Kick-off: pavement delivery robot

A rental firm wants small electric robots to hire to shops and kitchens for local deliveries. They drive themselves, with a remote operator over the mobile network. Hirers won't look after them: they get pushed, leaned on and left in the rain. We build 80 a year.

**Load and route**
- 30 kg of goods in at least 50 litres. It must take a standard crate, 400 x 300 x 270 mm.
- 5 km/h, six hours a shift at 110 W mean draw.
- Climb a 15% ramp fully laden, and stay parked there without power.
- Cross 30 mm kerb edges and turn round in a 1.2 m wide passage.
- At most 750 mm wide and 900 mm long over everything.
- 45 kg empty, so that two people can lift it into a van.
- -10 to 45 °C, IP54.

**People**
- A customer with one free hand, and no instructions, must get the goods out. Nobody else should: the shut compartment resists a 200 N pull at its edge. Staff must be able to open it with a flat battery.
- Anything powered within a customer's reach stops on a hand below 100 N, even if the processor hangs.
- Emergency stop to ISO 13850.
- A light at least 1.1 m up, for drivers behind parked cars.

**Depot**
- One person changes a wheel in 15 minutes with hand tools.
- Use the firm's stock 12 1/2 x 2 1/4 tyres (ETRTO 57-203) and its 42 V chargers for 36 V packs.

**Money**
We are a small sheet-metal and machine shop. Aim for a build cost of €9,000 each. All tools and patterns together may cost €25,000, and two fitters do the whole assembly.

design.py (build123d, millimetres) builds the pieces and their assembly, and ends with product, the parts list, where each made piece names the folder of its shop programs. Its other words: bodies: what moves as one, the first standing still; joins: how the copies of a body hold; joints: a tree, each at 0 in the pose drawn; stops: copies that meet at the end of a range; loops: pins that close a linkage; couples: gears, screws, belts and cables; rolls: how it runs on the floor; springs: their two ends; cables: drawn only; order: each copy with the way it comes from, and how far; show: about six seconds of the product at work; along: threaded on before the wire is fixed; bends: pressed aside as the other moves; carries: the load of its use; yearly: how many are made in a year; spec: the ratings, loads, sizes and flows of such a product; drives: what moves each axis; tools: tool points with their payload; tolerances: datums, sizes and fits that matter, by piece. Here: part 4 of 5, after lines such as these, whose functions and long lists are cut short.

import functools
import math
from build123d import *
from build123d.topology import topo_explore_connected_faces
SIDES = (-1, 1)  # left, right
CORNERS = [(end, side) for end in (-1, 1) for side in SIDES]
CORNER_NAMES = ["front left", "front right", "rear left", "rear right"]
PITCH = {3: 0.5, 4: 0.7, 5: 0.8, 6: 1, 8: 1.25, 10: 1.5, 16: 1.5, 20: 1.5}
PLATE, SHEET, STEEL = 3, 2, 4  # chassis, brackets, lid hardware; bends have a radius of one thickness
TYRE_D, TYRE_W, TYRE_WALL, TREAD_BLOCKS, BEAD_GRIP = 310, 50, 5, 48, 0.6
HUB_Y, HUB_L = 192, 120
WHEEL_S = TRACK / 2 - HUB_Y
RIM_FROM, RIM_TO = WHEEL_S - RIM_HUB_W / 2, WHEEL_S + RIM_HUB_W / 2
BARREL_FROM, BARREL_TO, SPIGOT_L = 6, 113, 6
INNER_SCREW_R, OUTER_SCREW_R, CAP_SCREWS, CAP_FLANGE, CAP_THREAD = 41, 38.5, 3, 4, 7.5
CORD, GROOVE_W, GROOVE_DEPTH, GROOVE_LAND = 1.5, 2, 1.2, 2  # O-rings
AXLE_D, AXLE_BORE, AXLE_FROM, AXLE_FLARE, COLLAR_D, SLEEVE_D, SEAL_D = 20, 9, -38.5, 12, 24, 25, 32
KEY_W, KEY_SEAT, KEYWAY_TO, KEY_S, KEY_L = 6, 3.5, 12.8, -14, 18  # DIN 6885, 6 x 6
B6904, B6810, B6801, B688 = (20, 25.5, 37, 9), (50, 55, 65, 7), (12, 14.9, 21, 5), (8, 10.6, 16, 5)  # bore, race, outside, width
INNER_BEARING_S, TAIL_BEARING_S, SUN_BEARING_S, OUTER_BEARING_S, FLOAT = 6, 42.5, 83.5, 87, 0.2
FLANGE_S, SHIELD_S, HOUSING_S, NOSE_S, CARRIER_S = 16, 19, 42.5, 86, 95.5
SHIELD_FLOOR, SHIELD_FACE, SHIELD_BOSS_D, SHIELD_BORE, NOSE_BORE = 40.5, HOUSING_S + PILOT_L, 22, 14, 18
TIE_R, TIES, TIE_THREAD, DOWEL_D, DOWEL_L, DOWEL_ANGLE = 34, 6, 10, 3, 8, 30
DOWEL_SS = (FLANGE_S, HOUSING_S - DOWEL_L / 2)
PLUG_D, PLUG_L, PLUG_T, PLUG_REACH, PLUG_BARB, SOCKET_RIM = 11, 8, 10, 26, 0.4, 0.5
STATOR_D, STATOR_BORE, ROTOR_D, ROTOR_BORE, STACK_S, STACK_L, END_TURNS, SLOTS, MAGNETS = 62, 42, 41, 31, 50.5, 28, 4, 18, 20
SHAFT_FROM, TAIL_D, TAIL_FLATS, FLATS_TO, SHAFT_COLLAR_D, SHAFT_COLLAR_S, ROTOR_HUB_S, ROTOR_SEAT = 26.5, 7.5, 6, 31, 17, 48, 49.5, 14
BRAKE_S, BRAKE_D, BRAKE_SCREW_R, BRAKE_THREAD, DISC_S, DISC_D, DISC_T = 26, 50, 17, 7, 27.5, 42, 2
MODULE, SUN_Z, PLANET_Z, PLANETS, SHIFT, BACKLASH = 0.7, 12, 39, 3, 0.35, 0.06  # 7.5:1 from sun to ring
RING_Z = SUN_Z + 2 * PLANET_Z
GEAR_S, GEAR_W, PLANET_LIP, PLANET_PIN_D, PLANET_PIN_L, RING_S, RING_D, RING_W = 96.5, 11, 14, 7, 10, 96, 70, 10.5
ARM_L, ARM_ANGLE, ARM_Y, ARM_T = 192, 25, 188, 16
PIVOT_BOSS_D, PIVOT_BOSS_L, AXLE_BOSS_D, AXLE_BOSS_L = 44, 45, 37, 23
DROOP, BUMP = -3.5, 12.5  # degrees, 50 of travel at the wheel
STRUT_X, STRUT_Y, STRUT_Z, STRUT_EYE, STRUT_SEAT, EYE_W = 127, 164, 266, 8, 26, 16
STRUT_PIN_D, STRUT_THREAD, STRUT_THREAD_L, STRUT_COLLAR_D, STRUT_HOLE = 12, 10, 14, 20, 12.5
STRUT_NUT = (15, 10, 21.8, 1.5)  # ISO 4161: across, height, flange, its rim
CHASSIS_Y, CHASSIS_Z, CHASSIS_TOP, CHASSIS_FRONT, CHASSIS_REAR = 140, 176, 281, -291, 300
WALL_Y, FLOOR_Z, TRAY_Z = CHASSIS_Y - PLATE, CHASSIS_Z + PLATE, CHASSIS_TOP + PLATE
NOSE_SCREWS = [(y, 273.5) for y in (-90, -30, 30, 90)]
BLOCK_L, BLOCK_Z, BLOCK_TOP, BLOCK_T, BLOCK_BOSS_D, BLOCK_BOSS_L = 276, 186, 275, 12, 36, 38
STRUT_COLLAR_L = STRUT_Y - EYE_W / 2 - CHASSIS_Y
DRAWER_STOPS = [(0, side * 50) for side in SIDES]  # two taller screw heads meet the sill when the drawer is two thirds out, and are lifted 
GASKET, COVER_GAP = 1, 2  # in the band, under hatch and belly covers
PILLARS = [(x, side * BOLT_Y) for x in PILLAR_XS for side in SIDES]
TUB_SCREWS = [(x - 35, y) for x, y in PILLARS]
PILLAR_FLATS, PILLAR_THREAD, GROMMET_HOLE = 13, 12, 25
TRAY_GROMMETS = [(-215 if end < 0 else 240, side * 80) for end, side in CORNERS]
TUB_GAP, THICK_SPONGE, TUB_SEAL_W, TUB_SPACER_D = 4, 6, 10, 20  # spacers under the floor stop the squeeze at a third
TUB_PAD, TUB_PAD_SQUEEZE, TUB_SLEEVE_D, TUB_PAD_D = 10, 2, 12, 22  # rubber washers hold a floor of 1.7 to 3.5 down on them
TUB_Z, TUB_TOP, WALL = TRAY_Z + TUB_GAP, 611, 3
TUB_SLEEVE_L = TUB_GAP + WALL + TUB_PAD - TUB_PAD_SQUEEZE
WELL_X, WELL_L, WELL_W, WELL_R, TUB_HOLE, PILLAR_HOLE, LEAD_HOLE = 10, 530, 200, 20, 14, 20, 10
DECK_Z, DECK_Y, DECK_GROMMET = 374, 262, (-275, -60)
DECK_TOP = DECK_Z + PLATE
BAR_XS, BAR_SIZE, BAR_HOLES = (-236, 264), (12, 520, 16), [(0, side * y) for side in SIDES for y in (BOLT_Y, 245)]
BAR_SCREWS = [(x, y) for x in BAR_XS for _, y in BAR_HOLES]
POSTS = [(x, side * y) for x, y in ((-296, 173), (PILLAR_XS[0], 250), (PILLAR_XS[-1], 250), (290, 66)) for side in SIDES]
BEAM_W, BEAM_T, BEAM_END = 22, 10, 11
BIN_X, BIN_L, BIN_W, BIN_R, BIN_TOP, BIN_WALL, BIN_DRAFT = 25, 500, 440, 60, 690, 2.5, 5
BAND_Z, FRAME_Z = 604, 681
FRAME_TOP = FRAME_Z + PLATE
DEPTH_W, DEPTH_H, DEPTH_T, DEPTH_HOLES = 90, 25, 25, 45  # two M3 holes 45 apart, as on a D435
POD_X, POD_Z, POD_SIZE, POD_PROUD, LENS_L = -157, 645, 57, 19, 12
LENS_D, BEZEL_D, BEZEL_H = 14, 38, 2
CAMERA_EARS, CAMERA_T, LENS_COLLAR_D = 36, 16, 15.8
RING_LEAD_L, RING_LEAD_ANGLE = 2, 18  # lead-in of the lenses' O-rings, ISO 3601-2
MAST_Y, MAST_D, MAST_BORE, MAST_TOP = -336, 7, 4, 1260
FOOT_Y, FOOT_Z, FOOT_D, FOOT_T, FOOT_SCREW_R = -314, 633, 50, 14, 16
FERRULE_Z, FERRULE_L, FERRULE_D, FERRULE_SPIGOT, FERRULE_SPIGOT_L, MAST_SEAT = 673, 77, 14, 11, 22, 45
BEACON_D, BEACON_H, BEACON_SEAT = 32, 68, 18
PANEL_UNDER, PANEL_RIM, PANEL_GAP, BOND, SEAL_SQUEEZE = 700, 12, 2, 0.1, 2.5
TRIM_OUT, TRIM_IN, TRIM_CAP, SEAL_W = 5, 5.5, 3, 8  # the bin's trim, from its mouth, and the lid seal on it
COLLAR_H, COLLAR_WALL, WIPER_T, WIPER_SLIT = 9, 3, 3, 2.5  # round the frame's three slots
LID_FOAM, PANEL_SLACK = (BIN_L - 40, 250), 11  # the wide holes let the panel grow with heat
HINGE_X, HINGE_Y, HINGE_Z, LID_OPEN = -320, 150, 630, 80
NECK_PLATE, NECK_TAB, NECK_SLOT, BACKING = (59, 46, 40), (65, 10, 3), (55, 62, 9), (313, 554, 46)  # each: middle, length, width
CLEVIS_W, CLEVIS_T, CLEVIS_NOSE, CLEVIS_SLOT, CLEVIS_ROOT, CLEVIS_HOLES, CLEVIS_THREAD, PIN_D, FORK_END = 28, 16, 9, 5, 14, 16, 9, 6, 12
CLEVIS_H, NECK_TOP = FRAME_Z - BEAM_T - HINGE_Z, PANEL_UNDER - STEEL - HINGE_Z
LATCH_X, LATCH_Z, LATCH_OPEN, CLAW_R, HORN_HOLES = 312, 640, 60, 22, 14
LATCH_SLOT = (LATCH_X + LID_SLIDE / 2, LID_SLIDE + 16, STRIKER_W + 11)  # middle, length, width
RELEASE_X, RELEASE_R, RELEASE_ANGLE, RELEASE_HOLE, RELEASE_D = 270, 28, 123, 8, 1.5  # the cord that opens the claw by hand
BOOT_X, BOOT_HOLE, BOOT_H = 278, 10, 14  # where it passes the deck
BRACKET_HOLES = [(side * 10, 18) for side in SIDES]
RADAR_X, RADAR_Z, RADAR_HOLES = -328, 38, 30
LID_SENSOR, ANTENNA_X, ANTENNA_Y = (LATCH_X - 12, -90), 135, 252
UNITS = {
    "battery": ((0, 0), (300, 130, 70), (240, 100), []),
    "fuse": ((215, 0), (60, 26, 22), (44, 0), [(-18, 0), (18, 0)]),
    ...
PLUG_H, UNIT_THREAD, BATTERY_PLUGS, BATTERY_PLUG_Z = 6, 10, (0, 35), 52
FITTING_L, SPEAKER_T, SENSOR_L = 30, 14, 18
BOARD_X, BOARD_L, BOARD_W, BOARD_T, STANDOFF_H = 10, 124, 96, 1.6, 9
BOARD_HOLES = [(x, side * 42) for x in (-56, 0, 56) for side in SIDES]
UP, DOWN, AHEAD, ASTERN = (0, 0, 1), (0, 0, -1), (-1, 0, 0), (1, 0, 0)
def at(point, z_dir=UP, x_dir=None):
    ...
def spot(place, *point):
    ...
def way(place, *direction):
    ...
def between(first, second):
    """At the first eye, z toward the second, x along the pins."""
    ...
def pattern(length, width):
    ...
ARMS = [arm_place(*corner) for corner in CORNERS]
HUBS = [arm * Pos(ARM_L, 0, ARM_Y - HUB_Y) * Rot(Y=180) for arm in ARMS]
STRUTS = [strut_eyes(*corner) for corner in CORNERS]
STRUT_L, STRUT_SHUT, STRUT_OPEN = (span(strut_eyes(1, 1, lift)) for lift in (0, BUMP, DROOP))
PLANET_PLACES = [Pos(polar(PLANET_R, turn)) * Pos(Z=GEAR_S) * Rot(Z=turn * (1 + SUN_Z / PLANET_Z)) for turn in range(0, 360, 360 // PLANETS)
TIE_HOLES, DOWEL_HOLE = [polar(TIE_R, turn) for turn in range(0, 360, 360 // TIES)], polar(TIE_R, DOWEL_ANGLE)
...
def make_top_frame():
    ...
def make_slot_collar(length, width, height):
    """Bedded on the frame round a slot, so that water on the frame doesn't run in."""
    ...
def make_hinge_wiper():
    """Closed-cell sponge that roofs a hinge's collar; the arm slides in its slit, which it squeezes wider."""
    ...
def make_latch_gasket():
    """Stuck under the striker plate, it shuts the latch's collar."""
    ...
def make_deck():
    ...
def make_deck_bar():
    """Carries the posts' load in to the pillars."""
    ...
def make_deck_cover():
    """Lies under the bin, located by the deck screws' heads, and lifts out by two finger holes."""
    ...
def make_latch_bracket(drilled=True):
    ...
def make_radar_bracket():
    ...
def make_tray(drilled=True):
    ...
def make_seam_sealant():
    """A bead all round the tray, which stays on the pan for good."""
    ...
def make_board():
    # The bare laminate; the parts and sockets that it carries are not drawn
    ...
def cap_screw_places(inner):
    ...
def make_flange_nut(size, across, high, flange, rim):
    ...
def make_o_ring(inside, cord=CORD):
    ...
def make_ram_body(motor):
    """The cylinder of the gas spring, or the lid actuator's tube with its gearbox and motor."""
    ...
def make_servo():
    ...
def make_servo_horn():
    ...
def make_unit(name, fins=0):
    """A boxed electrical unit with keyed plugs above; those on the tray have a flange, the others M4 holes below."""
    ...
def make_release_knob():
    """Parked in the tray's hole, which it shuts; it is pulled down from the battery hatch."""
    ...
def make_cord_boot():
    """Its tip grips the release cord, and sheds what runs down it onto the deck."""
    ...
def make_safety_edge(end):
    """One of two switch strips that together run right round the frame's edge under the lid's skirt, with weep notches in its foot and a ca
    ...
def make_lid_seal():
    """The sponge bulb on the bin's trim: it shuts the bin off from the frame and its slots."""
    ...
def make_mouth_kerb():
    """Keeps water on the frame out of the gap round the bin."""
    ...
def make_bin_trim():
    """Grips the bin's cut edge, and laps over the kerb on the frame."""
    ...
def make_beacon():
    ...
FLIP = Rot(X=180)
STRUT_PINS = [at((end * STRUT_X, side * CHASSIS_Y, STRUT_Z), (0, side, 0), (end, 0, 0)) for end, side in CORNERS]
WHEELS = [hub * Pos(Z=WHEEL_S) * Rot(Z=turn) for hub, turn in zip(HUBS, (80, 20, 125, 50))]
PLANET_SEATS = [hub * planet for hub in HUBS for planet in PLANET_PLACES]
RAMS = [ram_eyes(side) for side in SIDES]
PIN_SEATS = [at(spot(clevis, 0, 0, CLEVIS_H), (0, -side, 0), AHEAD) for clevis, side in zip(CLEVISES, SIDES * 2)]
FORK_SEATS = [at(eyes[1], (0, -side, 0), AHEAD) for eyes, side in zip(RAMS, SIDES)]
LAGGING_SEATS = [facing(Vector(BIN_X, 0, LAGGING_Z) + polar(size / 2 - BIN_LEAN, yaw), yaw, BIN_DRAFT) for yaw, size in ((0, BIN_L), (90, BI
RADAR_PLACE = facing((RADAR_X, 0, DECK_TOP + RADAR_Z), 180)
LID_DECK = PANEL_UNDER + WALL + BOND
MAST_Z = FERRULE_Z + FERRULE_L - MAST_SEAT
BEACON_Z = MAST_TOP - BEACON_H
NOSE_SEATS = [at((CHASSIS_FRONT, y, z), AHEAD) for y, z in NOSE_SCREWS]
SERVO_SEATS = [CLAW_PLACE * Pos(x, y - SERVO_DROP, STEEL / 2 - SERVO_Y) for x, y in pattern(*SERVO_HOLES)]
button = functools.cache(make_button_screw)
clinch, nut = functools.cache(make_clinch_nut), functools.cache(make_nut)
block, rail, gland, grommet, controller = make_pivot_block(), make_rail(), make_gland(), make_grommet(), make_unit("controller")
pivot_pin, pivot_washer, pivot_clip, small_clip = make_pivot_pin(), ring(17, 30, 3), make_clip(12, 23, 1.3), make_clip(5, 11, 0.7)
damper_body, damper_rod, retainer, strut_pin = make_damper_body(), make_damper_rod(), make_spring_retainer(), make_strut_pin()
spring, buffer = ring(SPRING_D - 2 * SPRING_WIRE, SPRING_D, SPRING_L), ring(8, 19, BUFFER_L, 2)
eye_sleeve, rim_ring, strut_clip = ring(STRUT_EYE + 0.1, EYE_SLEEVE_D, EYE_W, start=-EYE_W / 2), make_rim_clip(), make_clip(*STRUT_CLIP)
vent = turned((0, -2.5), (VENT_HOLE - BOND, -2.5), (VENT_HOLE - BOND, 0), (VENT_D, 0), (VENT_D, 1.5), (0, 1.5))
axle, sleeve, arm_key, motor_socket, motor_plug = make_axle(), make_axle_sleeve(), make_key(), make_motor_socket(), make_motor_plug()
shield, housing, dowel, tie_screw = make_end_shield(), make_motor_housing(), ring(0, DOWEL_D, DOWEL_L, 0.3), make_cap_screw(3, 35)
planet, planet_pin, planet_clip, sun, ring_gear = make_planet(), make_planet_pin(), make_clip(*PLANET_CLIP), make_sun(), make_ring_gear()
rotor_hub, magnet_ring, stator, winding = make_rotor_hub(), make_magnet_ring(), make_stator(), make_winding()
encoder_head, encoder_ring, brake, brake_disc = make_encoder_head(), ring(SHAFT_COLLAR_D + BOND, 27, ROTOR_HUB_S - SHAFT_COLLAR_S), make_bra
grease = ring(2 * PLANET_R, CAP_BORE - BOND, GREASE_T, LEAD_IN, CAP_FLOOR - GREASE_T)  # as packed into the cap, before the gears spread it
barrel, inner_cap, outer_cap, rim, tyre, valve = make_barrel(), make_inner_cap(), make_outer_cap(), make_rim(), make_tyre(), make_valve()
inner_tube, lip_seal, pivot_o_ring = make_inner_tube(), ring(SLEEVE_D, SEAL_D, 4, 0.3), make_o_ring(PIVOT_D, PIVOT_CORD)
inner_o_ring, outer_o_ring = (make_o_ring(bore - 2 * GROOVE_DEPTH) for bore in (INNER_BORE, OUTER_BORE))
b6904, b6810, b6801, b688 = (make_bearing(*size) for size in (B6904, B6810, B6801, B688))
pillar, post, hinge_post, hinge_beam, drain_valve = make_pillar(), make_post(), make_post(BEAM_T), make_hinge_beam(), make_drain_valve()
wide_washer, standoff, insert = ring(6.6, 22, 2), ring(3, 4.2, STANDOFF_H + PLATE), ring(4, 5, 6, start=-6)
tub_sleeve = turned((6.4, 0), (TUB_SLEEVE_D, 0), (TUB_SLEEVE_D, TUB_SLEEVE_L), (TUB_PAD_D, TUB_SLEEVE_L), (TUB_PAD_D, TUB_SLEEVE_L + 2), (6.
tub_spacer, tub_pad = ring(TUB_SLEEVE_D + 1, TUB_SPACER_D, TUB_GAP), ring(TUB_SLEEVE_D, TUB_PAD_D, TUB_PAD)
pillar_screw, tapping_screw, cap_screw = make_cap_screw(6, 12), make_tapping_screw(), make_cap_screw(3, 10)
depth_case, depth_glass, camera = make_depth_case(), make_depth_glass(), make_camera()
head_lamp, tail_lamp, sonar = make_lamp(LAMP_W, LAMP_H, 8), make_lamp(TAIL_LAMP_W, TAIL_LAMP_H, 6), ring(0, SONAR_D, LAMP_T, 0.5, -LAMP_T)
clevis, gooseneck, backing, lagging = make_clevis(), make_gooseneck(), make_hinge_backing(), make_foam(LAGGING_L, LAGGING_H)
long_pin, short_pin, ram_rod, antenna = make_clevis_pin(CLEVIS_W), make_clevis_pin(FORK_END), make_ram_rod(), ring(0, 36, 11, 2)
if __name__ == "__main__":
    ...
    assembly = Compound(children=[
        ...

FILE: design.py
        *[between(top, low) * damper_body for top, low in STRUTS],  # Damper body
        *[between(low, top) * damper_rod for top, low in STRUTS],  # Damper rod
        *[between(low, top) * Pos(Z=STRUT_SEAT + 3) * buffer for top, low in STRUTS],  # Damper buffer
        *[between(top, low) * Pos(Z=STRUT_SEAT) * spring for top, low in STRUTS],  # Strut spring
        *[between(low, top) * Pos(Z=STRUT_SEAT) * retainer for top, low in STRUTS],  # Spring retainer
        *[seat * strut_pin for seat in STRUT_PINS],  # Strut pin
        *[seat * Pos(Z=-PLATE - BLOCK_T) * FLIP * make_flange_nut(STRUT_THREAD, *STRUT_NUT) for seat in STRUT_PINS],  # Strut nut
        *[seat * Pos(Z=STRUT_COLLAR_L + EYE_W + 0.02) * strut_clip for seat in STRUT_PINS],  # Strut clip
        *[at(low, (0, 1, 0)) * eye_sleeve for top, low in STRUTS],  # Lower eye sleeve
        *[at((low.X, side * (STRUT_Y - EYE_W / 2), low.Z), (0, -side, 0)) * button(8, 30) for (top, low), (end, side) in zip(STRUTS, CORNERS)],  # Lower strut screw

        *[hub * axle for hub in HUBS],  # Axle
        *[hub * Pos(Z=AXLE_FROM - SOCKET_RIM) * motor_socket for hub in HUBS],  # Motor socket
        *[hub * Pos(Z=AXLE_FROM - SOCKET_RIM) * motor_plug for hub in HUBS],  # Motor plug
        *[hub * Pos(Z=KEY_S) * arm_key for hub in HUBS],  # Arm key
        *[arm * Pos(ARM_L, 0, AXLE_BOSS_L) * nut(AXLE_D, 30, 10) for arm in ARMS],  # Axle nut
        *[hub * Pos(Z=ARM_Y - HUB_Y) * sleeve for hub in HUBS],  # Axle sleeve
        *[hub * shield for hub in HUBS],  # End shield
        *[hub * housing for hub in HUBS],  # Motor housing
        *[hub * Pos(DOWEL_HOLE) * Pos(Z=s) * dowel for hub in HUBS for s in DOWEL_SS],  # Motor dowel
        *[hub * at(hole + (0, 0, FLANGE_S), DOWN) * tie_screw for hub in HUBS for hole in TIE_HOLES],  # Tie screw
        *[seat * planet_pin for seat in PLANET_SEATS],  # Planet pin
        *[seat * Pos(Z=s) * b688[0] for seat in PLANET_SEATS for s in (0, GEAR_W - B688[3])],  # Planet bearing inner
        *[seat * Pos(Z=s) * b688[1] for seat in PLANET_SEATS for s in (0, GEAR_W - B688[3])],  # Planet bearing outer
        *[seat * planet for seat in PLANET_SEATS],  # Planet gear
        *[seat * Pos(Z=GEAR_W + 0.02) * planet_clip for seat in PLANET_SEATS],  # Planet clip
        *[hub * sun for hub in HUBS],  # Sun gear
        *[hub * Pos(Z=RING_S) * ring_gear for hub in HUBS],  # Ring gear
        *[hub * rotor_hub for hub in HUBS],  # Rotor hub
        *[hub * Pos(Z=STACK_S) * magnet_ring for hub in HUBS],  # Motor rotor
        *[hub * Pos(Z=TAIL_BEARING_S) * b688[0] for hub in HUBS],  # Tail bearing inner
        *[hub * Pos(Z=TAIL_BEARING_S) * b688[1] for hub in HUBS],  # Tail bearing outer
        *[hub * Pos(Z=SUN_BEARING_S) * b6801[0] for hub in HUBS],  # Rotor bearing inner
        *[hub * Pos(Z=SUN_BEARING_S) * b6801[1] for hub in HUBS],  # Rotor bearing outer
        *[hub * Pos(Z=STACK_S) * stator for hub in HUBS],  # Motor stator
        *[hub * Pos(Z=STACK_S) * winding for hub in HUBS],  # Motor winding
        *[hub * Pos(Z=SHIELD_FACE) * encoder_head for hub in HUBS],  # Encoder head
        *[hub * Pos(Z=SHAFT_COLLAR_S) * encoder_ring for hub in HUBS],  # Encoder ring
        *[hub * brake for hub in HUBS],  # Brake
        *[hub * Pos(Z=DISC_S) * brake_disc for hub in HUBS],  # Brake disc
        *[hub * Pos(hole) * Pos(Z=SHIELD_FACE + BOARD_T) * button(3, 10) for hub in HUBS for hole in BRAKE_HOLES],  # Brake screw
        *[hub * Pos(Z=INNER_BEARING_S) * b6904[0] for hub in HUBS],  # Inboard bearing inner
        *[hub * Pos(Z=INNER_BEARING_S) * b6904[1] for hub in HUBS],  # Inboard bearing outer
        *[hub * Pos(Z=OUTER_BEARING_S) * b6810[0] for hub in HUBS],  # Outboard bearing inner
        *[hub * Pos(Z=OUTER_BEARING_S) * b6810[1] for hub in HUBS],  # Outboard bearing outer
        *[hub * Pos(Z=BARREL_TO) * grease for hub in HUBS],  # Grease
        *[hub * barrel for hub in HUBS],  # Hub barrel
        *[hub * inner_cap for hub in HUBS],  # Inner hub cap
        *[hub * Pos(Z=BARREL_TO) * outer_cap for hub in HUBS],  # Outer hub cap
        *[hub * Pos(Z=HUB_L) * vent for hub in HUBS],  # Hub vent
        *[hub * Pos(Z=1) * lip_seal for hub in HUBS],  # Lip seal
        *[hub * Pos(Z=BARREL_FROM + 3) * inner_o_ring for hub in HUBS],  # Inner O-ring
        *[hub * Pos(Z=BARREL_TO - 3) * outer_o_ring for hub in HUBS],  # Outer O-ring
        *[hub * seat * Pos(Z=CAP_FLANGE) * button(3, 10) for hub in HUBS for inner in (True, False) for seat in cap_screw_places(inner)],  # Hub screw
        *[wheel * rim for wheel in WHEELS],  # Spoked rim
        *[hub * Pos(Z=RIM_TO) * rim_ring for hub in HUBS],  # Rim clip
        *[wheel * VALVE_PLACE * valve for wheel in WHEELS],  # Tyre valve
        *[wheel * inner_tube for wheel in WHEELS],  # Inner tube
        *[wheel * tyre for wheel in WHEELS],  # Tyre

        Location() * make_tray(),  # Electronics tray-1
        *[seat * button(4, 10) for seat in NOSE_SEATS],  # Nose screw
        *[at((CHASSIS_FRONT + 2 * PLATE, y, z), ASTERN) * clinch(4) for y, z in NOSE_SCREWS],  # Nose nut

        *[at((x, y, CHASSIS_TOP), DOWN) * clinch(4) for x, y in in_plan(unit_screws(*TRAY_UNITS))],  # Tray nut
        Location() * make_seam_sealant(),  # Seam sealant-1
        *[Pos(point) * grommet for point in [(x, y, CHASSIS_TOP) for x, y in TRAY_GROMMETS] + [(*DECK_GROMMET, DECK_Z)]],  # Grommet
        UNIT_PLACES["computer"] * make_unit("computer", fins=13),  # Computer-1
        UNIT_PLACES["navigator"] * make_unit("navigator"),  # Navigation unit-1
        UNIT_PLACES["router"] * make_unit("router"),  # Router-1
        UNIT_PLACES["converter"] * make_unit("converter", fins=3),  # Converter-1
        UNIT_PLACES["bus"] * make_unit("bus"),  # Distribution block-1
        UNIT_PLACES["contactor"] * make_unit("contactor"),  # Contactor-1
        UNIT_PLACES["key fuse"] * make_unit("key fuse"),  # Key fuse-1
        UNIT_PLACES["fuse box"] * make_unit("fuse box"),  # Fuse box-1
        UNIT_PLACES["sonar"] * make_unit("sonar"),  # Sonar module-1
        Pos(RELEASE_X, 0, CHASSIS_TOP) * make_release_knob(),  # Release knob-1
        *[Pos(x, y, TRAY_Z + SHEET) * button(4, 10) for x, y in in_plan(unit_screws(*TRAY_UNITS))],  # Tray screw
        *[Pos(BOARD_X + x, y, CHASSIS_TOP) * standoff for x, y in BOARD_HOLES],  # Standoff
        Pos(BOARD_X, 0, TRAY_Z + STANDOFF_H) * make_board(),  # Safety board-1
        *[Pos(BOARD_X + x, y, TRAY_Z + STANDOFF_H + BOARD_T) * button(3, 8) for x, y in BOARD_HOLES],  # Board screw

        Location() * make_tub(),  # Tub-1
        Pos(Z=TRAY_Z) * make_tub_gasket(),  # Tub gasket-1
        Pos(WELL_X, 0, TUB_Z + WALL) * make_well_kerb(),  # Well kerb-1
        *[Pos(x, y, TRAY_Z) * tub_spacer for x, y in TUB_SCREWS],  # Tub spacer
        *[Pos(x, y, TUB_Z + WALL - TUB_PAD_SQUEEZE / 2) * tub_pad for x, y in TUB_SCREWS],  # Tub washer
        *[Pos(x, y, TRAY_Z) * tub_sleeve for x, y in TUB_SCREWS],  # Tub sleeve
        *[Pos(x, y, TRAY_Z + TUB_SLEEVE_L + 2) * button(6, 30) for x, y in TUB_SCREWS],  # Tub screw
        Location() * make_strip_tape(-1),  # Front strip tape-1
        Location() * make_strip_tape(1),  # Rear strip tape-1
        strip_place(-1) * make_lamp_strip(-1),  # Front lamp strip-1
        strip_place(1) * make_lamp_strip(1),  # Rear sensor strip-1
        *[seat * head_lamp for seat in HEAD_SEATS],  # Head lamp
        *[seat * sonar for seat in SONAR_SEATS[-1] + SONAR_SEATS[1]],  # Ultrasonic sensor
        *[Pos(x, y, TRAY_Z) * pillar for x, y in PILLARS],  # Deck pillar
        Pos(Z=DECK_Z) * make_deck(),  # Load deck-1
        Pos(BOOT_X, 0, DECK_Z) * make_cord_boot(),  # Cord boot-1
        *[Pos(x, y, DECK_TOP) * pillar_screw for x, y in PILLARS],  # Deck screw
        *[Pos(x, 0, DECK_TOP) * make_deck_bar() for x in BAR_XS],  # Deck bar
        *[at((x, y, DECK_Z), DOWN) * button(5, 12) for x, y in BAR_SCREWS],  # Bar screw
        Pos(Z=DECK_TOP) * make_deck_cover(),  # Deck cover-1
        *[Pos(x, y, DECK_TOP) * hinge_post for x, y in POSTS[:4]],  # Hinge post
        *[Pos(x, y, DECK_TOP) * post for x, y in POSTS[4:]],  # Post
        *[place * hinge_beam for place in BEAMS],  # Hinge beam
        *[Pos(x, y, FRAME_TOP) * button(6, 25) for x, y in POSTS[:4]],  # Beam screw
        *[at((x, y, z), head) * button(6, 16) for z, head, posts in ((DECK_Z, DOWN, POSTS), (FRAME_TOP, UP, POSTS[4:])) for x, y in posts],  # Post screw
        RADAR_SEAT * make_radar_bracket(),  # Radar bracket-1
        RADAR_PLACE * make_unit("radar"),  # Radar-1
        *[RADAR_PLACE * Pos(x, y, -SHEET) * FLIP * button(4, 10) for x, y in pattern(RADAR_HOLES, 0)],  # Radar screw
        Pos(BIN_X, 0, BIN_TOP) * make_bin(),  # Cargo bin-1
        *[seat * lagging for seat in LAGGING_SEATS],  # Bin insulation
        Pos(BIN_X, 0, BIN_TOP) * make_bin_trim(),  # Bin trim-1
        Pos(BIN_X, 0, BIN_TOP + TRIM_CAP) * make_lid_seal(),  # Lid seal-1

        Pos(Z=FRAME_Z) * make_top_frame(),  # Top frame-1
        Pos(Z=FRAME_TOP) * make_safety_edge(1),  # Safety edge-1
        Pos(Z=FRAME_TOP) * make_safety_edge(-1),  # Front safety edge-1
        Pos(BIN_X, 0, FRAME_TOP) * make_mouth_kerb(),  # Mouth kerb-1
        *[Pos(x, y, FRAME_TOP) * make_slot_collar(*NECK_SLOT[1:], COLLAR_H - WIPER_T) for x, y in NECK_SLOTS],  # Hinge collar
        *[Pos(x, y, FRAME_TOP + COLLAR_H - WIPER_T) * make_hinge_wiper() for x, y in NECK_SLOTS],  # Hinge wiper
        Pos(LATCH_SLOT[0], 0, FRAME_TOP) * make_slot_collar(*LATCH_SLOT[1:], COLLAR_H),  # Latch collar-1
        Location() * make_mask_section(-1, 0),  # Front mask middle-1
        Location() * make_mask_section(-1, -1),  # Front mask left-1
        Location() * make_mask_section(-1, 1),  # Front mask right-1
        Location() * make_side_panel(-1),  # Band panel left-1
        Location() * make_side_panel(1),  # Band panel right-1
        Location() * make_mask_section(1, 0),  # Rear mask middle-1
        Location() * make_mask_section(1, -1),  # Rear mask left-1
        Location() * make_mask_section(1, 1),  # Rear mask right-1
        Location() * make_band_sealant(),  # Band sealant-1
        Pos(Z=FRAME_Z) * make_frame_gasket(),  # Frame gasket-1
        *[Pos(boss) * insert for boss in BAND_BOSSES],  # Band insert
        *[Pos(boss) * Pos(Z=PLATE) * button(4, 10) for boss in BAND_BOSSES],  # Band screw
        *[seat * depth_case for seat in DEPTH_SEATS],  # Depth camera
        *[seat * depth_glass for seat in DEPTH_SEATS],  # Depth camera window
        *[seat * Pos(Z=-DEPTH_T - GASKET) * make_camera_gasket() for seat in DEPTH_SEATS],  # Camera gasket
        *[seat * Pos(x, y, -DEPTH_T - WALL) * FLIP * button(3, 6) for seat in DEPTH_SEATS for x, y in pattern(DEPTH_HOLES, 0)],  # Depth camera screw
        *[seat * camera for seat in CAMERA_SEATS],  # Surround camera
        *[seat * Pos(Z=RING_LEAD_L + GROOVE_W / 2 - LENS_L) * make_o_ring(LENS_D) for seat in CAMERA_SEATS],  # Lens O-ring
        *[seat * Pos(x, y, -LENS_L - 2) * FLIP * tapping_screw for seat in CAMERA_SEATS for x, y in pattern(CAMERA_EARS, 0)],  # Camera screw
        *[seat * tail_lamp for seat in TAIL_SEATS],  # Tail lamp
        SPEAKER_SEAT * turned((0, -SPEAKER_T), (22, -SPEAKER_T), (22, -7), (40, -3), (40, 0), (32, 0), (10, -3), (0, -3), edge=0),  # Speaker-1
        Pos(ANTENNA_X, -ANTENNA_Y, FRAME_TOP) * antenna,  # Satellite antenna-1
        Pos(ANTENNA_X, ANTENNA_Y, FRAME_TOP) * antenna,  # Cellular antenna-1
        Pos(*LID_SENSOR, FRAME_TOP) * turned((0, -SENSOR_L), (9.8, -SENSOR_L), (9.8, 0), (14, 0), (14, 9), (0, 9)),  # Lid sensor-1

        FOOT_SEAT * make_mast_foot(),  # Mast foot-1
        *[FOOT_SEAT * Pos(hole) * insert for hole in FOOT_SCREWS],  # Foot insert
        *[FOOT_SEAT * Pos(hole) * Pos(Z=FOOT_T) * button(4, 20) for hole in FOOT_SCREWS],  # Foot screw
        Pos(0, MAST_Y, FERRULE_Z) * make_ferrule(),  # Mast ferrule-1
        Pos(0, MAST_Y, MAST_Z) * ring(MAST_BORE, MAST_D, BEACON_Z + BEACON_SEAT - MAST_Z),  # Mast-1
        Pos(0, MAST_Y, BEACON_Z) * make_beacon(),  # Beacon-1
        Pos(0, MAST_Y, BEACON_Z) * ring(BEACON_D - 5, BEACON_D - 1, BEACON_H - 29, start=22),  # Beacon lens-1

        *[place * clevis for place in CLEVISES],  # Clevis
        *[place * Pos(Z=BEAM_T) * button(4, 20) for place in CLEVIS_SCREWS[:4]],  # Long clevis screw
        *[place * button(4, 10) for place in CLEVIS_SCREWS[4:]],  # Clevis screw
        *[seat * Pos(Z=-CLEVIS_W / 2) * long_pin for seat in PIN_SEATS],  # Clevis pin
        *[seat * Pos(Z=CLEVIS_W / 2 + 0.22) * small_clip for seat in PIN_SEATS],  # Clevis clip
        between(*RAMS[0]) * make_ram_body(motor=True),  # Lid actuator-1
        between(*RAMS[0][::-1]) * ram_rod,  # Lid actuator rod-1
        between(*RAMS[1]) * make_ram_body(motor=False),  # Gas strut-1
        between(*RAMS[1][::-1]) * ram_rod,  # Gas strut rod-1
        *[seat * Pos(Z=-FORK_END / 2) * short_pin for seat in FORK_SEATS],  # Fork pin
        *[seat * Pos(Z=FORK_END / 2 + 0.22) * small_clip for seat in FORK_SEATS],  # Fork clip
        LATCH_SEAT * make_latch_bracket(),  # Latch bracket-1
        *[seat * Pos(x, y, -PLATE) * FLIP * button(4, 10) for seat in (LATCH_SEAT, RADAR_SEAT) for x, y in BRACKET_HOLES],  # Bracket screw
        *[seat * Pos(x, y, SHEET) * clinch(4) for seat in (LATCH_SEAT, RADAR_SEAT) for x, y in BRACKET_HOLES],  # Bracket nut
        CLAW_PLACE * make_servo(),  # Latch servo-1
        CLAW_PLACE * make_servo_horn(),  # Servo horn-1
        *[seat * Pos(Z=2.5) * cap_screw for seat in SERVO_SEATS],  # Servo screw
        *[seat * Pos(Z=-SHEET) * FLIP * nut(3, 5.5, 2.4) for seat in SERVO_SEATS],  # Servo nut
        CLAW_PLACE * make_latch_pin(),  # Latch pin-1
        CLAW_PLACE * make_claw(),  # Latch claw-1
        *[CLAW_PLACE * Pos(x, y, STEEL) * button(3, 8) for x, y in pattern(HORN_HOLES, 0)],  # Claw screw

        Location() * make_lid_skin(),  # Lid skin-1
        Location() * make_lid_panel(),  # Lid panel-1
        Location() * make_lid_adhesive(),  # Lid adhesive-1
        Pos(BIN_X, 0, LID_DECK) * make_foam(*LID_FOAM),  # Lid insulation-1
        *[Pos(HINGE_X, side * HINGE_Y, LID_DECK) * backing for side in SIDES],  # Hinge backing
        *[at((HINGE_X, side * HINGE_Y + STEEL / 2, HINGE_Z), (0, -1, 0)) * gooseneck for side in SIDES],  # Hinge arm
        *[Pos(HINGE_X, side * HINGE_Y, HINGE_Z + NECK_TOP) * make_hinge_plate() for side in SIDES],  # Hinge plate
        *[at((x, y, PANEL_UNDER - STEEL), DOWN) * button(5, 12) for x, y in NECK_SCREWS],  # Hinge screw
        *[Pos(x, y, PANEL_UNDER) * ring(5.3, 10, LID_DECK - PANEL_UNDER) for x, y in NECK_SCREWS + STRIKER_SCREWS],  # Lid sleeve
        *[Pos(x, y, LID_DECK + SHEET) * clinch(5) for x, y in TAIL_SCREWS + NECK_SCREWS + STRIKER_SCREWS],  # Backing nut
        *[at((x, y, PANEL_UNDER), DOWN) * wide_washer for x, y in TAIL_SCREWS],  # Backing washer
        *[at((x, y, PANEL_UNDER - 2), DOWN) * button(5, 12) for x, y in TAIL_SCREWS],  # Backing screw
        Pos(LATCH_X, 0, LID_DECK) * make_striker_backing(),  # Striker backing-1
        Pos(LATCH_X, 0, PANEL_UNDER - PLATE) * make_striker_plate(),  # Striker plate-1
        Pos(LATCH_X, 0, PANEL_UNDER - PLATE - THICK_SPONGE) * make_latch_gasket(),  # Latch gasket-1
        *[at((x, y, PANEL_UNDER - PLATE), DOWN) * button(5, 12) for x, y in STRIKER_SCREWS],  # Striker screw
        Pos(LATCH_X, 0, LATCH_Z + CLAW_R) * make_striker(),  # Striker-1
        *[at((x, y, z), face) * nut(5, 8, 4.7) for z, face in ((PANEL_UNDER - PLATE, DOWN), (PANEL_UNDER, UP)) for x, y in STRIKER_LEGS],  # Striker nut
        Pos(*LID_SENSOR, PANEL_UNDER - 3) * ring(0, 12, 3),  # Lid magnet-1
    ])


# ---------------------------------------------------------------- pieces

ALU_SHEET, ALU_BAR, STAINLESS, ALLOY_STEEL = "aluminium 5052-H32", "aluminium 6061-T6", "stainless steel 304", "alloy steel 42CrMo4"
BLACK, LOCKED = "#222426 paint", " with locking patch"
SEALING = " self-sealing"  # screws through the chassis' skin, the band and the top frame have a rubber ring captive under the head, which is not drawn


def made(material, finish, *names):
    return {name: {"folder": name.lower().replace(" ", "_"), "material": material, "finish": finish} for name in names}


def standard(size, *names):
    """Every machine screw, and each nut on a made thread, is bought with a nylon locking patch."""
    finish = {"finish": "stainless steel"} if size.startswith(("ISO7380", "ISO4762", "DIN6799")) else {}
    return {name: {"bought": size + LOCKED * size.startswith(("ISO7380", "ISO4762")), **finish} for name in names}


def bought(what, finish, grams, material=None, threads=None):
    return {"bought": what, "finish": finish, "grams": grams, **({"material": material} if material else {}), **({"threads": threads} if threads else {})}


def thread(size, points, z0, z1, male=False, pitch=None):
    return [{"male": male, "d": size, "pitch": pitch or PITCH[size], "from": [x, y, z0], "to": [x, y, z1]} for x, y in points]


def boxed(name, what, finish, grams, *more_holes):
    return bought(what, finish, grams, threads=None if name in TRAY_UNITS else thread(4, [*pattern(*UNITS[name][2]), *more_holes], 0, UNIT_THREAD))


MOTOR = "frameless brushless motor 36 V 150 W with thermistor, stator 62 x 28, 18 slots, 20 magnets, 1.5 N m rated, 5 N m peak at 17 A"
BRAKE = "spring-applied brake 36 V 6 W, 50 across, 0.8 N m"
TUBE = "inner tube 12 1/2 x 2 1/4 with a bent Schrader valve"
DAMPER = "coil-over damper with preload collar, 128 between bushed 12.7 eyes, stroke 16, polyurethane buffer"
DEPTH_CAMERA = "stereo depth camera 90 x 25 x 25, USB 5 V 3 W, IP65"
ACTUATOR = "linear actuator 12 V 30 W, 500 N, 20 mm/s, stroke 80, IP66, with potentiometer and a holding brake that slips at 600 N"
GAS_STRUT = "gas spring 10/22, 150 N, stroke 80"
SERVO = "waterproof standard servo 12 V, 2 N m at 1.3 A, IP67, with potentiometer and disc horn"
LID_SEAL = "push-on edge trim with a side lip and a sponge bulb 8 x 9.5 on top, 40 N/m, 1780 long"  # the bulb is hollow, and drawn solid
SAFETY_EDGE = "self-adhesive safety switch strip 5 x 8 with a notched foot, IP67, trips at 10 N, 8k2 at its end"
BEACON = "flashing LED beacon 12 V 1 W"
PANEL_THREAD = thread(22, [(0, 0)], -1, -FITTING_L, male=True, pitch=1)

PIECES = {
    **made(ALU_SHEET, "aluminium", "Chassis pan", "Front plate", "Rear plate", "Battery drawer", "Battery hatch", "Electronics tray", "Load deck",
           "Radar bracket", "Latch bracket", "Hinge backing", "Striker backing", "Belly cover", "Deck cover"),
    **made(ALU_SHEET, "white paint", "Top frame"),
    **made(ALU_BAR, "aluminium", "Pivot block", "Swing arm A", "Swing arm B", "End shield", "Motor housing", "Rotor hub", "Deck bar", "Post", "Hinge post", "Hinge beam", "Clevis"),
    **made(ALU_BAR, BLACK, "Hub barrel", "Inner hub cap", "Outer hub cap", "Mast ferrule"),
    **made("aluminium A356", "aluminium", "Spoked rim"),
    **made(ALLOY_STEEL, "steel", "Axle", "Planet pin", "Ring gear", "Pivot pin", "Strut pin", "Latch pin"),
    **made("case-hardening steel 16MnCr5", "steel", "Planet gear", "Sun gear"),
    **made("stainless steel 303", "stainless steel", "Axle sleeve"),
    **made(STAINLESS, "stainless steel", "Hinge arm", "Hinge plate", "Latch claw", "Striker", "Striker plate"),
    **made("spring steel", "black paint", "Strut spring"),
    **made("acetal (POM)", "black plastic", "Drawer rail"),
    **made("ASA", "#eeedf3 plastic", "Tub"),
    **made("ASA", "#1fc9a6 plastic", "Lid skin"),
    **made("ABS", "light grey plastic", "Lid panel", "Cargo bin"),
    **made("PA12", BLACK, "Front mask middle", "Front mask left", "Front mask right", "Band panel left", "Band panel right",
           "Rear mask middle", "Rear mask left", "Rear mask right", "Front lamp strip", "Rear sensor strip", "Mast foot", "Hinge collar", "Latch collar"),
    **made("foam", "dark grey foam", "Bin insulation", "Lid insulation", "Hatch gasket", "Belly gasket", "Tub gasket", "Camera gasket", "Latch gasket", "Hinge wiper"),
    **made("FR4", "green plastic", "Safety board"),
    **standard("CLINCH M6", "Flange nut"),
    **standard("CLINCH M5", "Hatch nut", "Drawer nut", "Belly nut", "Backing nut"),
    **standard("CLINCH M4", "Bracket nut", "Nose nut", "Tray nut"),
    **standard("ISO7380 M8x30", "Lower strut screw"),
    **standard("ISO7380 M6x30" + SEALING, "Tub screw"),
    **standard("ISO7380 M6x25" + SEALING, "Beam screw"),
    **standard("ISO7380 M6x16" + SEALING, "Block screw", "Post screw"),
    **standard("ISO7380 M5x12", "Bar screw", "Backing screw", "Hinge screw", "Striker screw"),
    **standard("ISO7380 M5x12 tamper-proof" + SEALING, "Hatch screw"),
    **standard("ISO7380 M4x20", "Foot screw"),
    **standard("ISO7380 M4x20" + SEALING, "Long clevis screw"),
    **standard("ISO7380 M4x12" + SEALING, "Floor screw"),
    **standard("ISO7380 M4x10" + SEALING, "Nose screw", "Band screw", "Clevis screw", "Bracket screw"),
    **standard("ISO7380 M4x10", "Drawer screw", "Radar screw", "Tray screw"),
    **standard("ISO7380 M3x10", "Hub screw", "Brake screw"),
    **standard("ISO7380 M3x8", "Claw screw", "Board screw"),
    **standard("ISO7380 M3x6" + SEALING, "Depth camera screw"),
    **standard("ISO4762 M3x10", "Servo screw"),
    **standard("ISO4762 M4x10", "Drawer stop screw"),
    **standard("ISO4762 M6x12", "Deck screw"),
    **standard("TAPPING 2.9x9.5", "Camera screw"),
    **standard("ISO4762 M3x35", "Tie screw"),
    **standard("ISO2338 3x8", "Motor dowel"),
    **standard("ISO4035 M20x1.5" + LOCKED, "Axle nut"),
    **standard("ISO4032 M5" + LOCKED, "Striker nut"),
    **standard("ISO4032 M3", "Servo nut"),
    **standard("ISO7089 M16", "Pivot washer"),
    **standard("DIN6799 12", "Pivot clip"),
    **standard("DIN6799 10", "Strut clip"),
    **standard("DIN6799 6", "Planet clip"),
    **standard("DIN6799 5", "Clevis clip", "Fork clip"),
    **standard("INSERT M4x6", "Band insert", "Foot insert"),
    **standard("STANDOFF M3x12", "Standoff"),
    **standard("GLAND M16", "Cable gland"),
    **standard("MAGNET 12x3", "Lid magnet"),
    **standard("BEARING 6801", "Rotor bearing inner", "Rotor bearing outer"),  # all bearings are sealed on both sides
    **standard("BEARING 688", "Planet bearing inner", "Planet bearing outer", "Tail bearing inner", "Tail bearing outer"),
    **standard("ORING 16x1.2", "Pivot O-ring"),
    **standard("ORING 14x1.5", "Lens O-ring"),
    **standard("ORING 73.6x1.5", "Inner O-ring"),
    **standard("ORING 68.6x1.5", "Outer O-ring"),
    "Strut nut": bought("hexagon flange nut ISO 4161 M10, class 8," + LOCKED, "zinc steel", 11, "bolt steel 23MnB4",
                        thread(STRUT_THREAD, [(0, 0)], 0, STRUT_NUT[1])),  # tightened to 40 N m
    "Pivot bush": bought("flanged polymer bush 16 x 18 x 17", "dark grey plastic", 2, "PA6"),
    "Backing washer": bought("wide washer DIN 440, 6.6 x 22 x 2", "stainless steel", 5.5, STAINLESS),
    "Tub sleeve": bought("flanged spacer sleeve 6.4 x 12 x 15, flange 22 x 2", "aluminium", 5, ALU_BAR),
    "Tub spacer": bought("spacer ring 13 x 20 x 4", "aluminium", 2, ALU_BAR),
    "Tub washer": bought("rubber washer 12 x 22 x 10, 60 Shore A", "black rubber", 3, "rubber EPDM"),
    "Gasket spacer": bought("spacer ring 5.3 x 10 x 2", "stainless steel", 0.9, STAINLESS),
    "Lid sleeve": bought("spacer ring 5.3 x 10 x 3", "stainless steel", 1.4, STAINLESS),
    "Deck pillar": bought("hexagon spacer M6 x 90, male and female, 13 across", "aluminium", 36, ALU_BAR,
                          thread(6, [(0, 0)], 0, -PILLAR_THREAD, male=True) + thread(6, [(0, 0)], DECK_Z - TRAY_Z, DECK_Z - TRAY_Z - PILLAR_THREAD)),
    "Rim clip": {**bought("flat-wire retaining clip for an 84 shaft, 82 x 91 x 1", "blackened steel", 9, STAINLESS), "flexible": True},
    "Hub vent": bought("membrane vent with a stainless cap, 30 across", "stainless steel", 4),
    **{f"Inboard bearing {which}": bought("ball bearing 6904-2RS C4, 20 x 37 x 9", "steel", grams, "bearing steel 100Cr6") for which, grams in (("inner", 13), ("outer", 24))},
    **{f"Outboard bearing {which}": bought("ball bearing 6810-2RS C4, 50 x 65 x 7", "steel", grams, "bearing steel 100Cr6") for which, grams in (("inner", 21), ("outer", 31))},
    "Motor socket": bought("sealed socket for 3 x 20 A and 10 signals, with tails, for a 14 bore", "black plastic", 3, "PA6"),
    "Motor plug": bought("sealed right-angle snap-in plug for 3 x 20 A and 10 signals, moulded on its lead", "black rubber", 12, "TPU"),
    "Grease": bought("synthetic gear grease NLGI 1", "#c8a050 plastic", 10),
    "Seam sealant": bought("polyurethane seam sealant", "light grey rubber", 14, "rubber"),
    "Band sealant": bought("polyurethane seam sealant", "black rubber", 25, "rubber"),
    "Frame gasket": bought("self-adhesive closed-cell tape 3 x 1.5, 2300 long", "black rubber", 2, "foam"),
    "Lid adhesive": bought("two-part polyurethane adhesive", "light grey rubber", 45, "rubber"),
    "Well kerb": bought("self-adhesive closed-cell strip 6 x 10, 1450 long", "black rubber", 15, "foam"),
    "Mouth kerb": bought("self-adhesive closed-cell strip 3 x 5, 1800 long", "black rubber", 5, "foam"),
    "Drain valve": bought("push-in rubber duckbill drain for a 10 hole in 3 mm sheet", "black rubber", 1, "rubber EPDM"),
    "Release knob": bought("push-in rubber pull knob, moulded on a 1.5 steel cord", "red rubber", 6, "rubber EPDM"),
    "Cord boot": bought("push-in rubber boot for a 1.5 cord and a 10 hole in 3 mm sheet", "black rubber", 1, "rubber EPDM"),
    "Safety edge": bought(SAFETY_EDGE + ", 1690 long", "black rubber", 59, "rubber EPDM"),
    "Front safety edge": bought(SAFETY_EDGE + ", 690 long", "black rubber", 24, "rubber EPDM"),
    "Arm key": bought("parallel key DIN 6885 A 6 x 6 x 18", "steel", 5, "steel C45"),
    "Clevis pin": bought("grooved clevis pin 6 x 28", "zinc steel", 8, "steel C45"),
    "Fork pin": bought("grooved clevis pin 6 x 12", "zinc steel", 4, "steel C45"),
    "Lower eye sleeve": bought("damper mounting sleeve 8.1 x 12.7 x 16", "stainless steel", 9.5, STAINLESS),
    "Damper body": bought(DAMPER, "dark grey paint", 90),
    "Damper rod": bought(DAMPER, "chrome", 70),
    "Damper buffer": bought(DAMPER, "black rubber", 3, "rubber"),
    "Spring retainer": bought("slotted spring retaining clip 36 with a lip, for a coil-over damper", "dark grey paint", 8),
    **dict.fromkeys(("Front strip tape", "Rear strip tape"), bought("double-sided acrylic foam tape 1.5 thick", "black rubber", 10, "foam")),
    "Lead bush": bought("push-in rubber cable bush for a 17 hole", "black rubber", 1, "rubber EPDM"),
    "Grommet": bought("open grommet for a 25 hole in 3 mm sheet", "black rubber", 2, "rubber EPDM"),
    "Lid seal": bought(LID_SEAL, "black rubber", 20, "foam"),
    "Bin trim": bought(LID_SEAL, "black rubber", 140, "rubber EPDM"),
    "Lip seal": bought("shaft seal 25 x 32 x 4", "black rubber", 3, "rubber NBR"),
    "Tyre": bought("tyre 12 1/2 x 2 1/4 (57-203)", "#303032 rubber", 600, "rubber NR"),
    "Inner tube": bought(TUBE, "black rubber", 110, "rubber"),
    "Tyre valve": bought(TUBE, "black rubber", 9, "rubber"),
    "Motor stator": bought(MOTOR, "steel", 185),
    "Motor winding": bought(MOTOR, "copper", 140),
    "Motor rotor": bought(MOTOR, "blackened steel", 110),
    "Encoder head": bought("encoder head 5 V with three Hall sensors, 1024 counts a turn", "green plastic", 8),
    "Encoder ring": bought("magnetic encoder ring 17 x 27", "dark grey plastic", 2),
    "Brake": bought(BRAKE, "zinc steel", 160, threads=thread(3, in_plan(BRAKE_HOLES), SHIELD_FLOOR, SHIELD_FLOOR - BRAKE_THREAD)),
    "Brake disc": bought(BRAKE, "brown plastic", 6),
    "Battery": boxed("battery", "lithium-ion battery 36 V 20 Ah 720 Wh with protection board and thermistor", "#2456a6 plastic", 4200, *DRAWER_STOPS),
    "Main fuse": boxed("fuse", "fuse 40 A 58 V in its holder", "black plastic", 45),
    "Charge fuse": boxed("charge fuse", "fuse 7.5 A 58 V in its holder", "black plastic", 35),
    "Fuse box": boxed("fuse box", "three-way blade fuse box 32 V, with fuses of 7.5, 7.5 and 2 A", "black plastic", 50),
    "Key fuse": boxed("key fuse", "mini blade fuse 10 A 58 V in its holder", "black plastic", 15),
    "Motor controller": boxed("controller", "field-oriented motor controller 36 V 20 A with CAN, encoder and thermistor inputs, brake output and brake release input", "aluminium", 140),
    "Computer": boxed("computer", "fanless vision computer 12 V 30 W", "dark grey paint", 850),
    "Navigation unit": boxed("navigator", "satellite receiver with inertial unit, USB 5 V 1 W", "red paint", 50),
    "Router": boxed("router", "cellular and Wi-Fi router 12 V 5 W", "grey paint", 150),
    "Converter": boxed("converter", "DC-DC converter 36 V to 12 V, 15 A", "aluminium", 300),
    "Distribution block": boxed("bus", "two-pole distribution block 60 A with four fuses 15 A 58 V", "black plastic", 90),
    "Contactor": boxed("contactor", "contactor 48 V 60 A with precharge, coil 12 V 3 W", "black plastic", 150),
    "Radar": boxed("radar", "radar 77 GHz, USB 5 V 2 W", "black plastic", 70),
    "Main switch": bought("key switch 48 V 10 A, off, run and push, IP65, for a 22 mm hole", "black plastic", 45, threads=PANEL_THREAD),
    "Charge socket": bought("charge socket 42 V 5 A with cap, for a 22 mm hole", "black plastic", 30, threads=PANEL_THREAD),
    "Stop button": bought("emergency stop button 22 mm, 12 V 6 A, IP65", "red plastic", 40, threads=PANEL_THREAD),
    "Panel nut": bought("ring nut M22 x 1", "black plastic", 2, threads=thread(22, [(0, 0)], 0, 5, pitch=1)),
    "Head lamp": bought("white LED lamp module 12 V 2 W", "#ffffff plastic", 20),
    "Tail lamp": bought("red LED lamp module 12 V 1 W", "#f0626e plastic", 18),
    "Sonar module": boxed("sonar", "six-channel ultrasonic ranging module 5 V 0.6 W with burst driver, multiplexer and echo amplifier, a socket for each transducer, I2C", "black plastic", 45),
    "Ultrasonic sensor": bought("sealed ultrasonic transducer 40 kHz, 16 across, with a screened lead and a two-way plug", "black plastic", 6),
    "Depth camera": bought(DEPTH_CAMERA, "aluminium", 68, threads=thread(3, pattern(DEPTH_HOLES, 0), -DEPTH_T, 4.5 - DEPTH_T)),
    "Depth camera window": bought(DEPTH_CAMERA, "#34373a plastic", 4),
    "Surround camera": bought("fisheye camera 5 V 1 W, M12 x 0.5 lens with a lock ring", "#101012 plastic", 22),
    "Speaker": bought("sealed loudspeaker 40 mm, 3 W", "black plastic", 25),
    "Satellite antenna": bought("self-adhesive satellite antenna, IP67", "black plastic", 25),
    "Cellular antenna": bought("self-adhesive cellular and Wi-Fi antenna, IP67", "black plastic", 20),
    "Lid sensor": bought("flanged Hall switch 5 V, IP67", "black plastic", 4),
    "Mast": bought("pultruded glass-fibre tube 7 x 1.5", "black plastic", 25),
    "Beacon": bought(BEACON, "black plastic", 20),
    "Beacon lens": bought(BEACON, "#f4b4c4 plastic", 8),
    "Lid actuator": bought(ACTUATOR, "aluminium", 520),
    "Lid actuator rod": bought(ACTUATOR, "stainless steel", 70),
    "Gas strut": bought(GAS_STRUT, "black paint", 90),
    "Gas strut rod": bought(GAS_STRUT, "chrome", 70),
    "Latch servo": bought(SERVO, "black plastic", 58),
    "Servo horn": bought(SERVO, "aluminium", 5, threads=thread(3, pattern(HORN_HOLES, 0), 0, -5.5)),
}


# ---------------------------------------------------------------- bodies, joints, joins and order


def copies(name, *numbers):
    return [f"{name}-{n}" for n in numbers]


def every(name, count):
    return copies(name, *range(1, count + 1))


def put(names, source, travel=40):
    return {"put": [names] if isinstance(names, str) else list(names), "from": source, "travel": travel}


def feed_in(names, *moves):
    """Copies that come in round corners; the moves lead from their place outward."""
    return {"put": names, "path": moves}


def group(name, first, *steps):
    return {"group": name, "steps": [{"put": [first] if isinstance(first, str) else first}, *steps]}


def hinge(name, on, moves, point, axis, **more):
    return {"name": name, "type": "hinge", "on": on, "moves": moves, "at": point, "axis": axis, **more}


def slide(name, on, moves, eyes, travel):
    return {"name": name, "type": "slide", "on": on, "moves": moves, "at": eyes[0], "axis": (eyes[1] - eyes[0]).normalized(), "range": travel}

def corner(index):
    """All that one wheel, its hub motor, its swing arm and its strut add to the product."""
    name, (end, side), hub, (top, low) = CORNER_NAMES[index], CORNERS[index], HUBS[index], STRUTS[index]
    out, inward, across, key_side, strut_way = (0, side, 0), (0, -side, 0), (0, -1, 0), way(hub, 1, 0, 0), (low - top).normalized()

    def my(piece, k=0, of=1):
        return f"{piece}-{index * of + k + 1}"

    def mine(*pieces):
        return [my(piece) for piece in pieces]

    def several(piece, count):
        return [my(piece, k, count) for k in range(count)]

    def rings(bearing, k=0, of=1):
        return [my(f"{bearing} bearing {which}", k, of) for which in ("inner", "outer")]

    arm = f"Swing arm {'A' if end == side else 'B'}-{index // 2 + 1}"
    gears, pins, clips = (several(f"Planet {piece}", PLANETS) for piece in ("gear", "pin", "clip"))
    planet_bearings = [[rings("Planet", 2 * k + n, 2 * PLANETS) for n in (0, 1)] for k in range(PLANETS)]
    inboard, outboard, sun_end, tail_end = rings("Inboard"), rings("Outboard"), rings("Rotor"), rings("Tail")
    screws, ties, dowels, brake_screws = several("Hub screw", 2 * CAP_SCREWS), several("Tie screw", TIES), several("Motor dowel", 2), several("Brake screw", len(BRAKE_HOLES))
    # The tyre is levered on with its tube inside, and seated by the air
    # Knurled seats are drawn plain; dowels and the bearings' inner rings are a light fit on seats drawn at the nominal size
    pressed = [(arm, my("Pivot pin")), mine("Rotor hub", "Sun gear"), mine("Ring gear", "Hub barrel"), mine("Spoked rim", "Hub barrel"), mine("Lip seal", "Inner hub cap"),
               mine("Tyre", "Spoked rim"), *[(dowel, my("End shield")) for dowel in dowels], *[(pin, my("Motor housing")) for pin in pins]]
    bearings = [(inboard, *mine("Axle", "Inner hub cap")), (outboard, *mine("Motor housing", "Hub barrel")), (sun_end, *mine("Sun gear", "Motor housing")),
                (tail_end, *mine("Sun gear", "End shield")), *[(bearing, pin, gear) for pair, pin, gear in zip(planet_bearings, pins, gears) for bearing in pair]]
    for (inner, outer), shaft, seat in bearings:
        pressed += [(inner, shaft), (outer, seat)]
    return {
        "bodies": {
            f"{name} arm": [arm, *mine("Pivot pin", "Pivot washer", "Pivot clip", "Lower strut screw", "Lower eye sleeve", "Axle", "Motor socket", "Motor plug", "Arm key", "Axle nut",
                                       "Axle sleeve", "End shield", "Motor housing", "Motor stator", "Motor winding", "Encoder head", "Brake"),
                            *ties, *dowels, *brake_screws, *pins, *clips, inboard[0], outboard[0], sun_end[1], tail_end[1], *[inner for pair in planet_bearings for inner, _ in pair]],
            f"{name} wheel": [*mine("Hub barrel", "Ring gear", "Inner hub cap", "Outer hub cap", "Lip seal", "Inner O-ring", "Outer O-ring", "Hub vent", "Grease",
                                    "Spoked rim", "Rim clip", "Inner tube", "Tyre valve", "Tyre"), inboard[1], outboard[1], *screws],
            f"{name} rotor": [*mine("Motor rotor", "Rotor hub", "Sun gear", "Encoder ring", "Brake disc"), sun_end[0], tail_end[0]],
            **{f"{name} planet {k + 1}": [gear, *[outer for _, outer in planet_bearings[k]]] for k, gear in enumerate(gears)},
            f"{name} strut": mine("Damper body"),
            f"{name} strut rod": mine("Damper rod", "Damper buffer", "Spring retainer"),
        },
        "joins": [*[[*pair, "press"] for pair in pressed],
                  [*mine("Spring retainer", "Damper rod"), "clamp"],  # it slides into a groove, where the spring's push and its lip hold it
                  [*mine("Motor stator", "Motor housing"), "glue"], [*mine("Motor rotor", "Rotor hub"), "glue"], [*mine("Encoder ring", "Rotor hub"), "glue"],
                  [*mine("Hub vent", "Outer hub cap"), "glue"], [*mine("Motor socket", "Axle"), "glue"], [*mine("Motor plug", "Motor socket"), "snap"],
                  [*mine("Tyre valve", "Inner tube"), "glue"]],  # its foot comes vulcanised into the tube
        "joints": [
            # The arm keeps no setting: it rides on its spring
            hinge(f"{name} arm", "chassis", f"{name} arm", ARMS[index].position, (0, -end, 0), range=[DROOP, BUMP], holds_by=mine("Strut spring", "Spring retainer")),
            hinge(f"{name} wheel", f"{name} arm", f"{name} wheel", spot(hub, 0, 0, WHEEL_S), across),
            hinge(f"{name} rotor", f"{name} arm", f"{name} rotor", spot(hub, 0, 0, WHEEL_S), across),
            *[hinge(f"{name} planet {k + 1}", f"{name} arm", f"{name} planet {k + 1}", spot(hub * place, 0, 0, GEAR_W / 2), across) for k, place in enumerate(PLANET_PLACES)],
            hinge(f"{name} strut", "chassis", f"{name} strut", top, across),
            slide(f"{name} strut rod", f"{name} strut", f"{name} strut rod", (top, low), [STRUT_SHUT - STRUT_L, STRUT_OPEN - STRUT_L]),
        ],
        "stops": [{"joint": f"{name} arm", "at": lift, "between": mine("Damper rod", "Damper body")} for lift in (DROOP, BUMP)],
        "bends": [mine("Damper buffer", "Damper body")],  # the buffer is squeezed along the rod, not bent aside
        "loops": [{"between": [f"{name} strut rod", f"{name} arm"], "at": low, "axis": across}],
        # Written from the wheel back: it is the rotor that drives, and its sun meshes with all three planets
        "couples": [{"follows": f"{name} planet {k + 1}", "drive": f"{name} wheel", "ratio": RING_Z / PLANET_Z, "between": [gear, my("Ring gear")]} for k, gear in enumerate(gears)]
        + [{"follows": f"{name} rotor", "drive": f"{name} planet 1", "ratio": -PLANET_Z / SUN_Z, "between": [my("Sun gear"), gears[0]]}],
        "springs": [{"copy": my("Strut spring"), "from": [f"{name} strut", top + strut_way * STRUT_SEAT], "to": [f"{name} strut rod", low - strut_way * STRUT_SEAT]}],
        "drives": [{"joint": f"{name} wheel", "by": mine("Motor stator", "Motor rotor"), "rated": 10.5, "peak": 35, "speed": WHEEL_SPEED, "brake": True}],  # through 7.5:1 at 94%
        "order": [
            group(f"{name} strut", mine("Damper body", "Damper rod", "Damper buffer"), put(my("Strut spring"), strut_way, 120), put(my("Spring retainer"), across),
                  put(my("Lower eye sleeve"), across)),
            group(f"{name} arm", arm, put(my("Pivot pin"), inward, 60), put(f"@{name} strut", inward), put(my("Lower strut screw"), inward)),
            put(my("Strut pin"), out), put(my("Strut nut"), inward, 20), put(f"@{name} arm", out, 80), put(my("Strut clip"), (-end, 0, 0), 20),
            put(my("Pivot washer"), inward, 15), put(my("Pivot clip"), UP, 25),
            *[group(f"{name} planet {k + 1}", gear, put(planet_bearings[k][0], inward), put(planet_bearings[k][1], out)) for k, gear in enumerate(gears)],
            group(f"{name} rotor", my("Sun gear"), put(my("Rotor hub"), out, 70), put(my("Motor rotor"), out, 70), put(my("Encoder ring"), inward)),
            group(f"{name} shield", my("End shield"), put(dowels[0], inward), put(dowels[1], out), put(tail_end, out), put(mine("Brake", "Brake disc"), inward),
                  put(my("Encoder head"), out), put(brake_screws, out)),
            group(f"{name} axle", my("Axle"), put(my("Motor socket"), inward)),
            group(f"{name} inner cap", my("Inner hub cap"), put(inboard, out), put(my("Lip seal"), inward), put(my("Inner O-ring"), out)),
            group(f"{name} outer cap", my("Outer hub cap"), put(my("Outer O-ring"), inward), put(my("Hub vent"), out), put(my("Grease"), inward)),
            group(f"{name} tyre", mine("Inner tube", "Tyre valve"), put(my("Tyre"), inward, 90)),
            group(f"{name} wheel", my("Hub barrel"), put(my("Ring gear"), out), put(outboard, inward, 100), put(my("Spoked rim"), out, 90), put(my("Rim clip"), out, 60),
                  put(f"@{name} tyre", out, 90)),
            group(f"{name} hub", my("Motor housing"), put(pins, out), put(sun_end, inward, 60), put(mine("Motor stator", "Motor winding"), inward, 60),
                  put(f"@{name} rotor", inward, 80), put(f"@{name} shield", inward), put(f"@{name} axle", inward), put(ties, inward, 100),
                  put(f"@{name} wheel", out, 120), put(f"@{name} inner cap", inward, 70), put(my("Axle sleeve"), inward, 60), put(screws[:CAP_SCREWS], inward),
                  *[put(f"@{name} planet {k + 1}", out) for k in range(PLANETS)],
                  *[feed_in([clip], way(hub * place, -6.5, 0, 0), way(hub, 0, 0, 20)) for clip, place in zip(clips, PLANET_PLACES)],
                  put(f"@{name} outer cap", out), put(screws[CAP_SCREWS:], out), put(my("Arm key"), key_side)),
            put(f"@{name} hub", out, 60), put(my("Axle nut"), inward, 13), put(my("Motor plug"), inward, 12),
        ],
    }


WHEEL_SPEED = round(math.degrees(5e6 / 3600 / (TYRE_D / 2)))  # 5 km/h
RUNNING_GEAR = [corner(index) for index in range(len(CORNERS))]


def from_corners(word):
    return [item for gear in RUNNING_GEAR for item in gear[word]]


BAND_INSERTS = {"Front mask middle-1": (1, 4), "Front mask left-1": (2, 3), "Front mask right-1": (5, 6), "Band panel left-1": (7, 8, 9),
                "Band panel right-1": (10, 11, 12), "Rear mask middle-1": (13, 16), "Rear mask left-1": (14, 15), "Rear mask right-1": (17, 18)}
BACKING_NUTS = {"Hinge backing-1": (1, 3, 4, 5, 6), "Hinge backing-2": (2, 7, 8, 9, 10), "Striker backing-1": (11, 12)}


def joined(how, base, *others):
    return [[other, base, how] for other in others]


def outward(seat):
    return way(seat, 0, 0, 1)
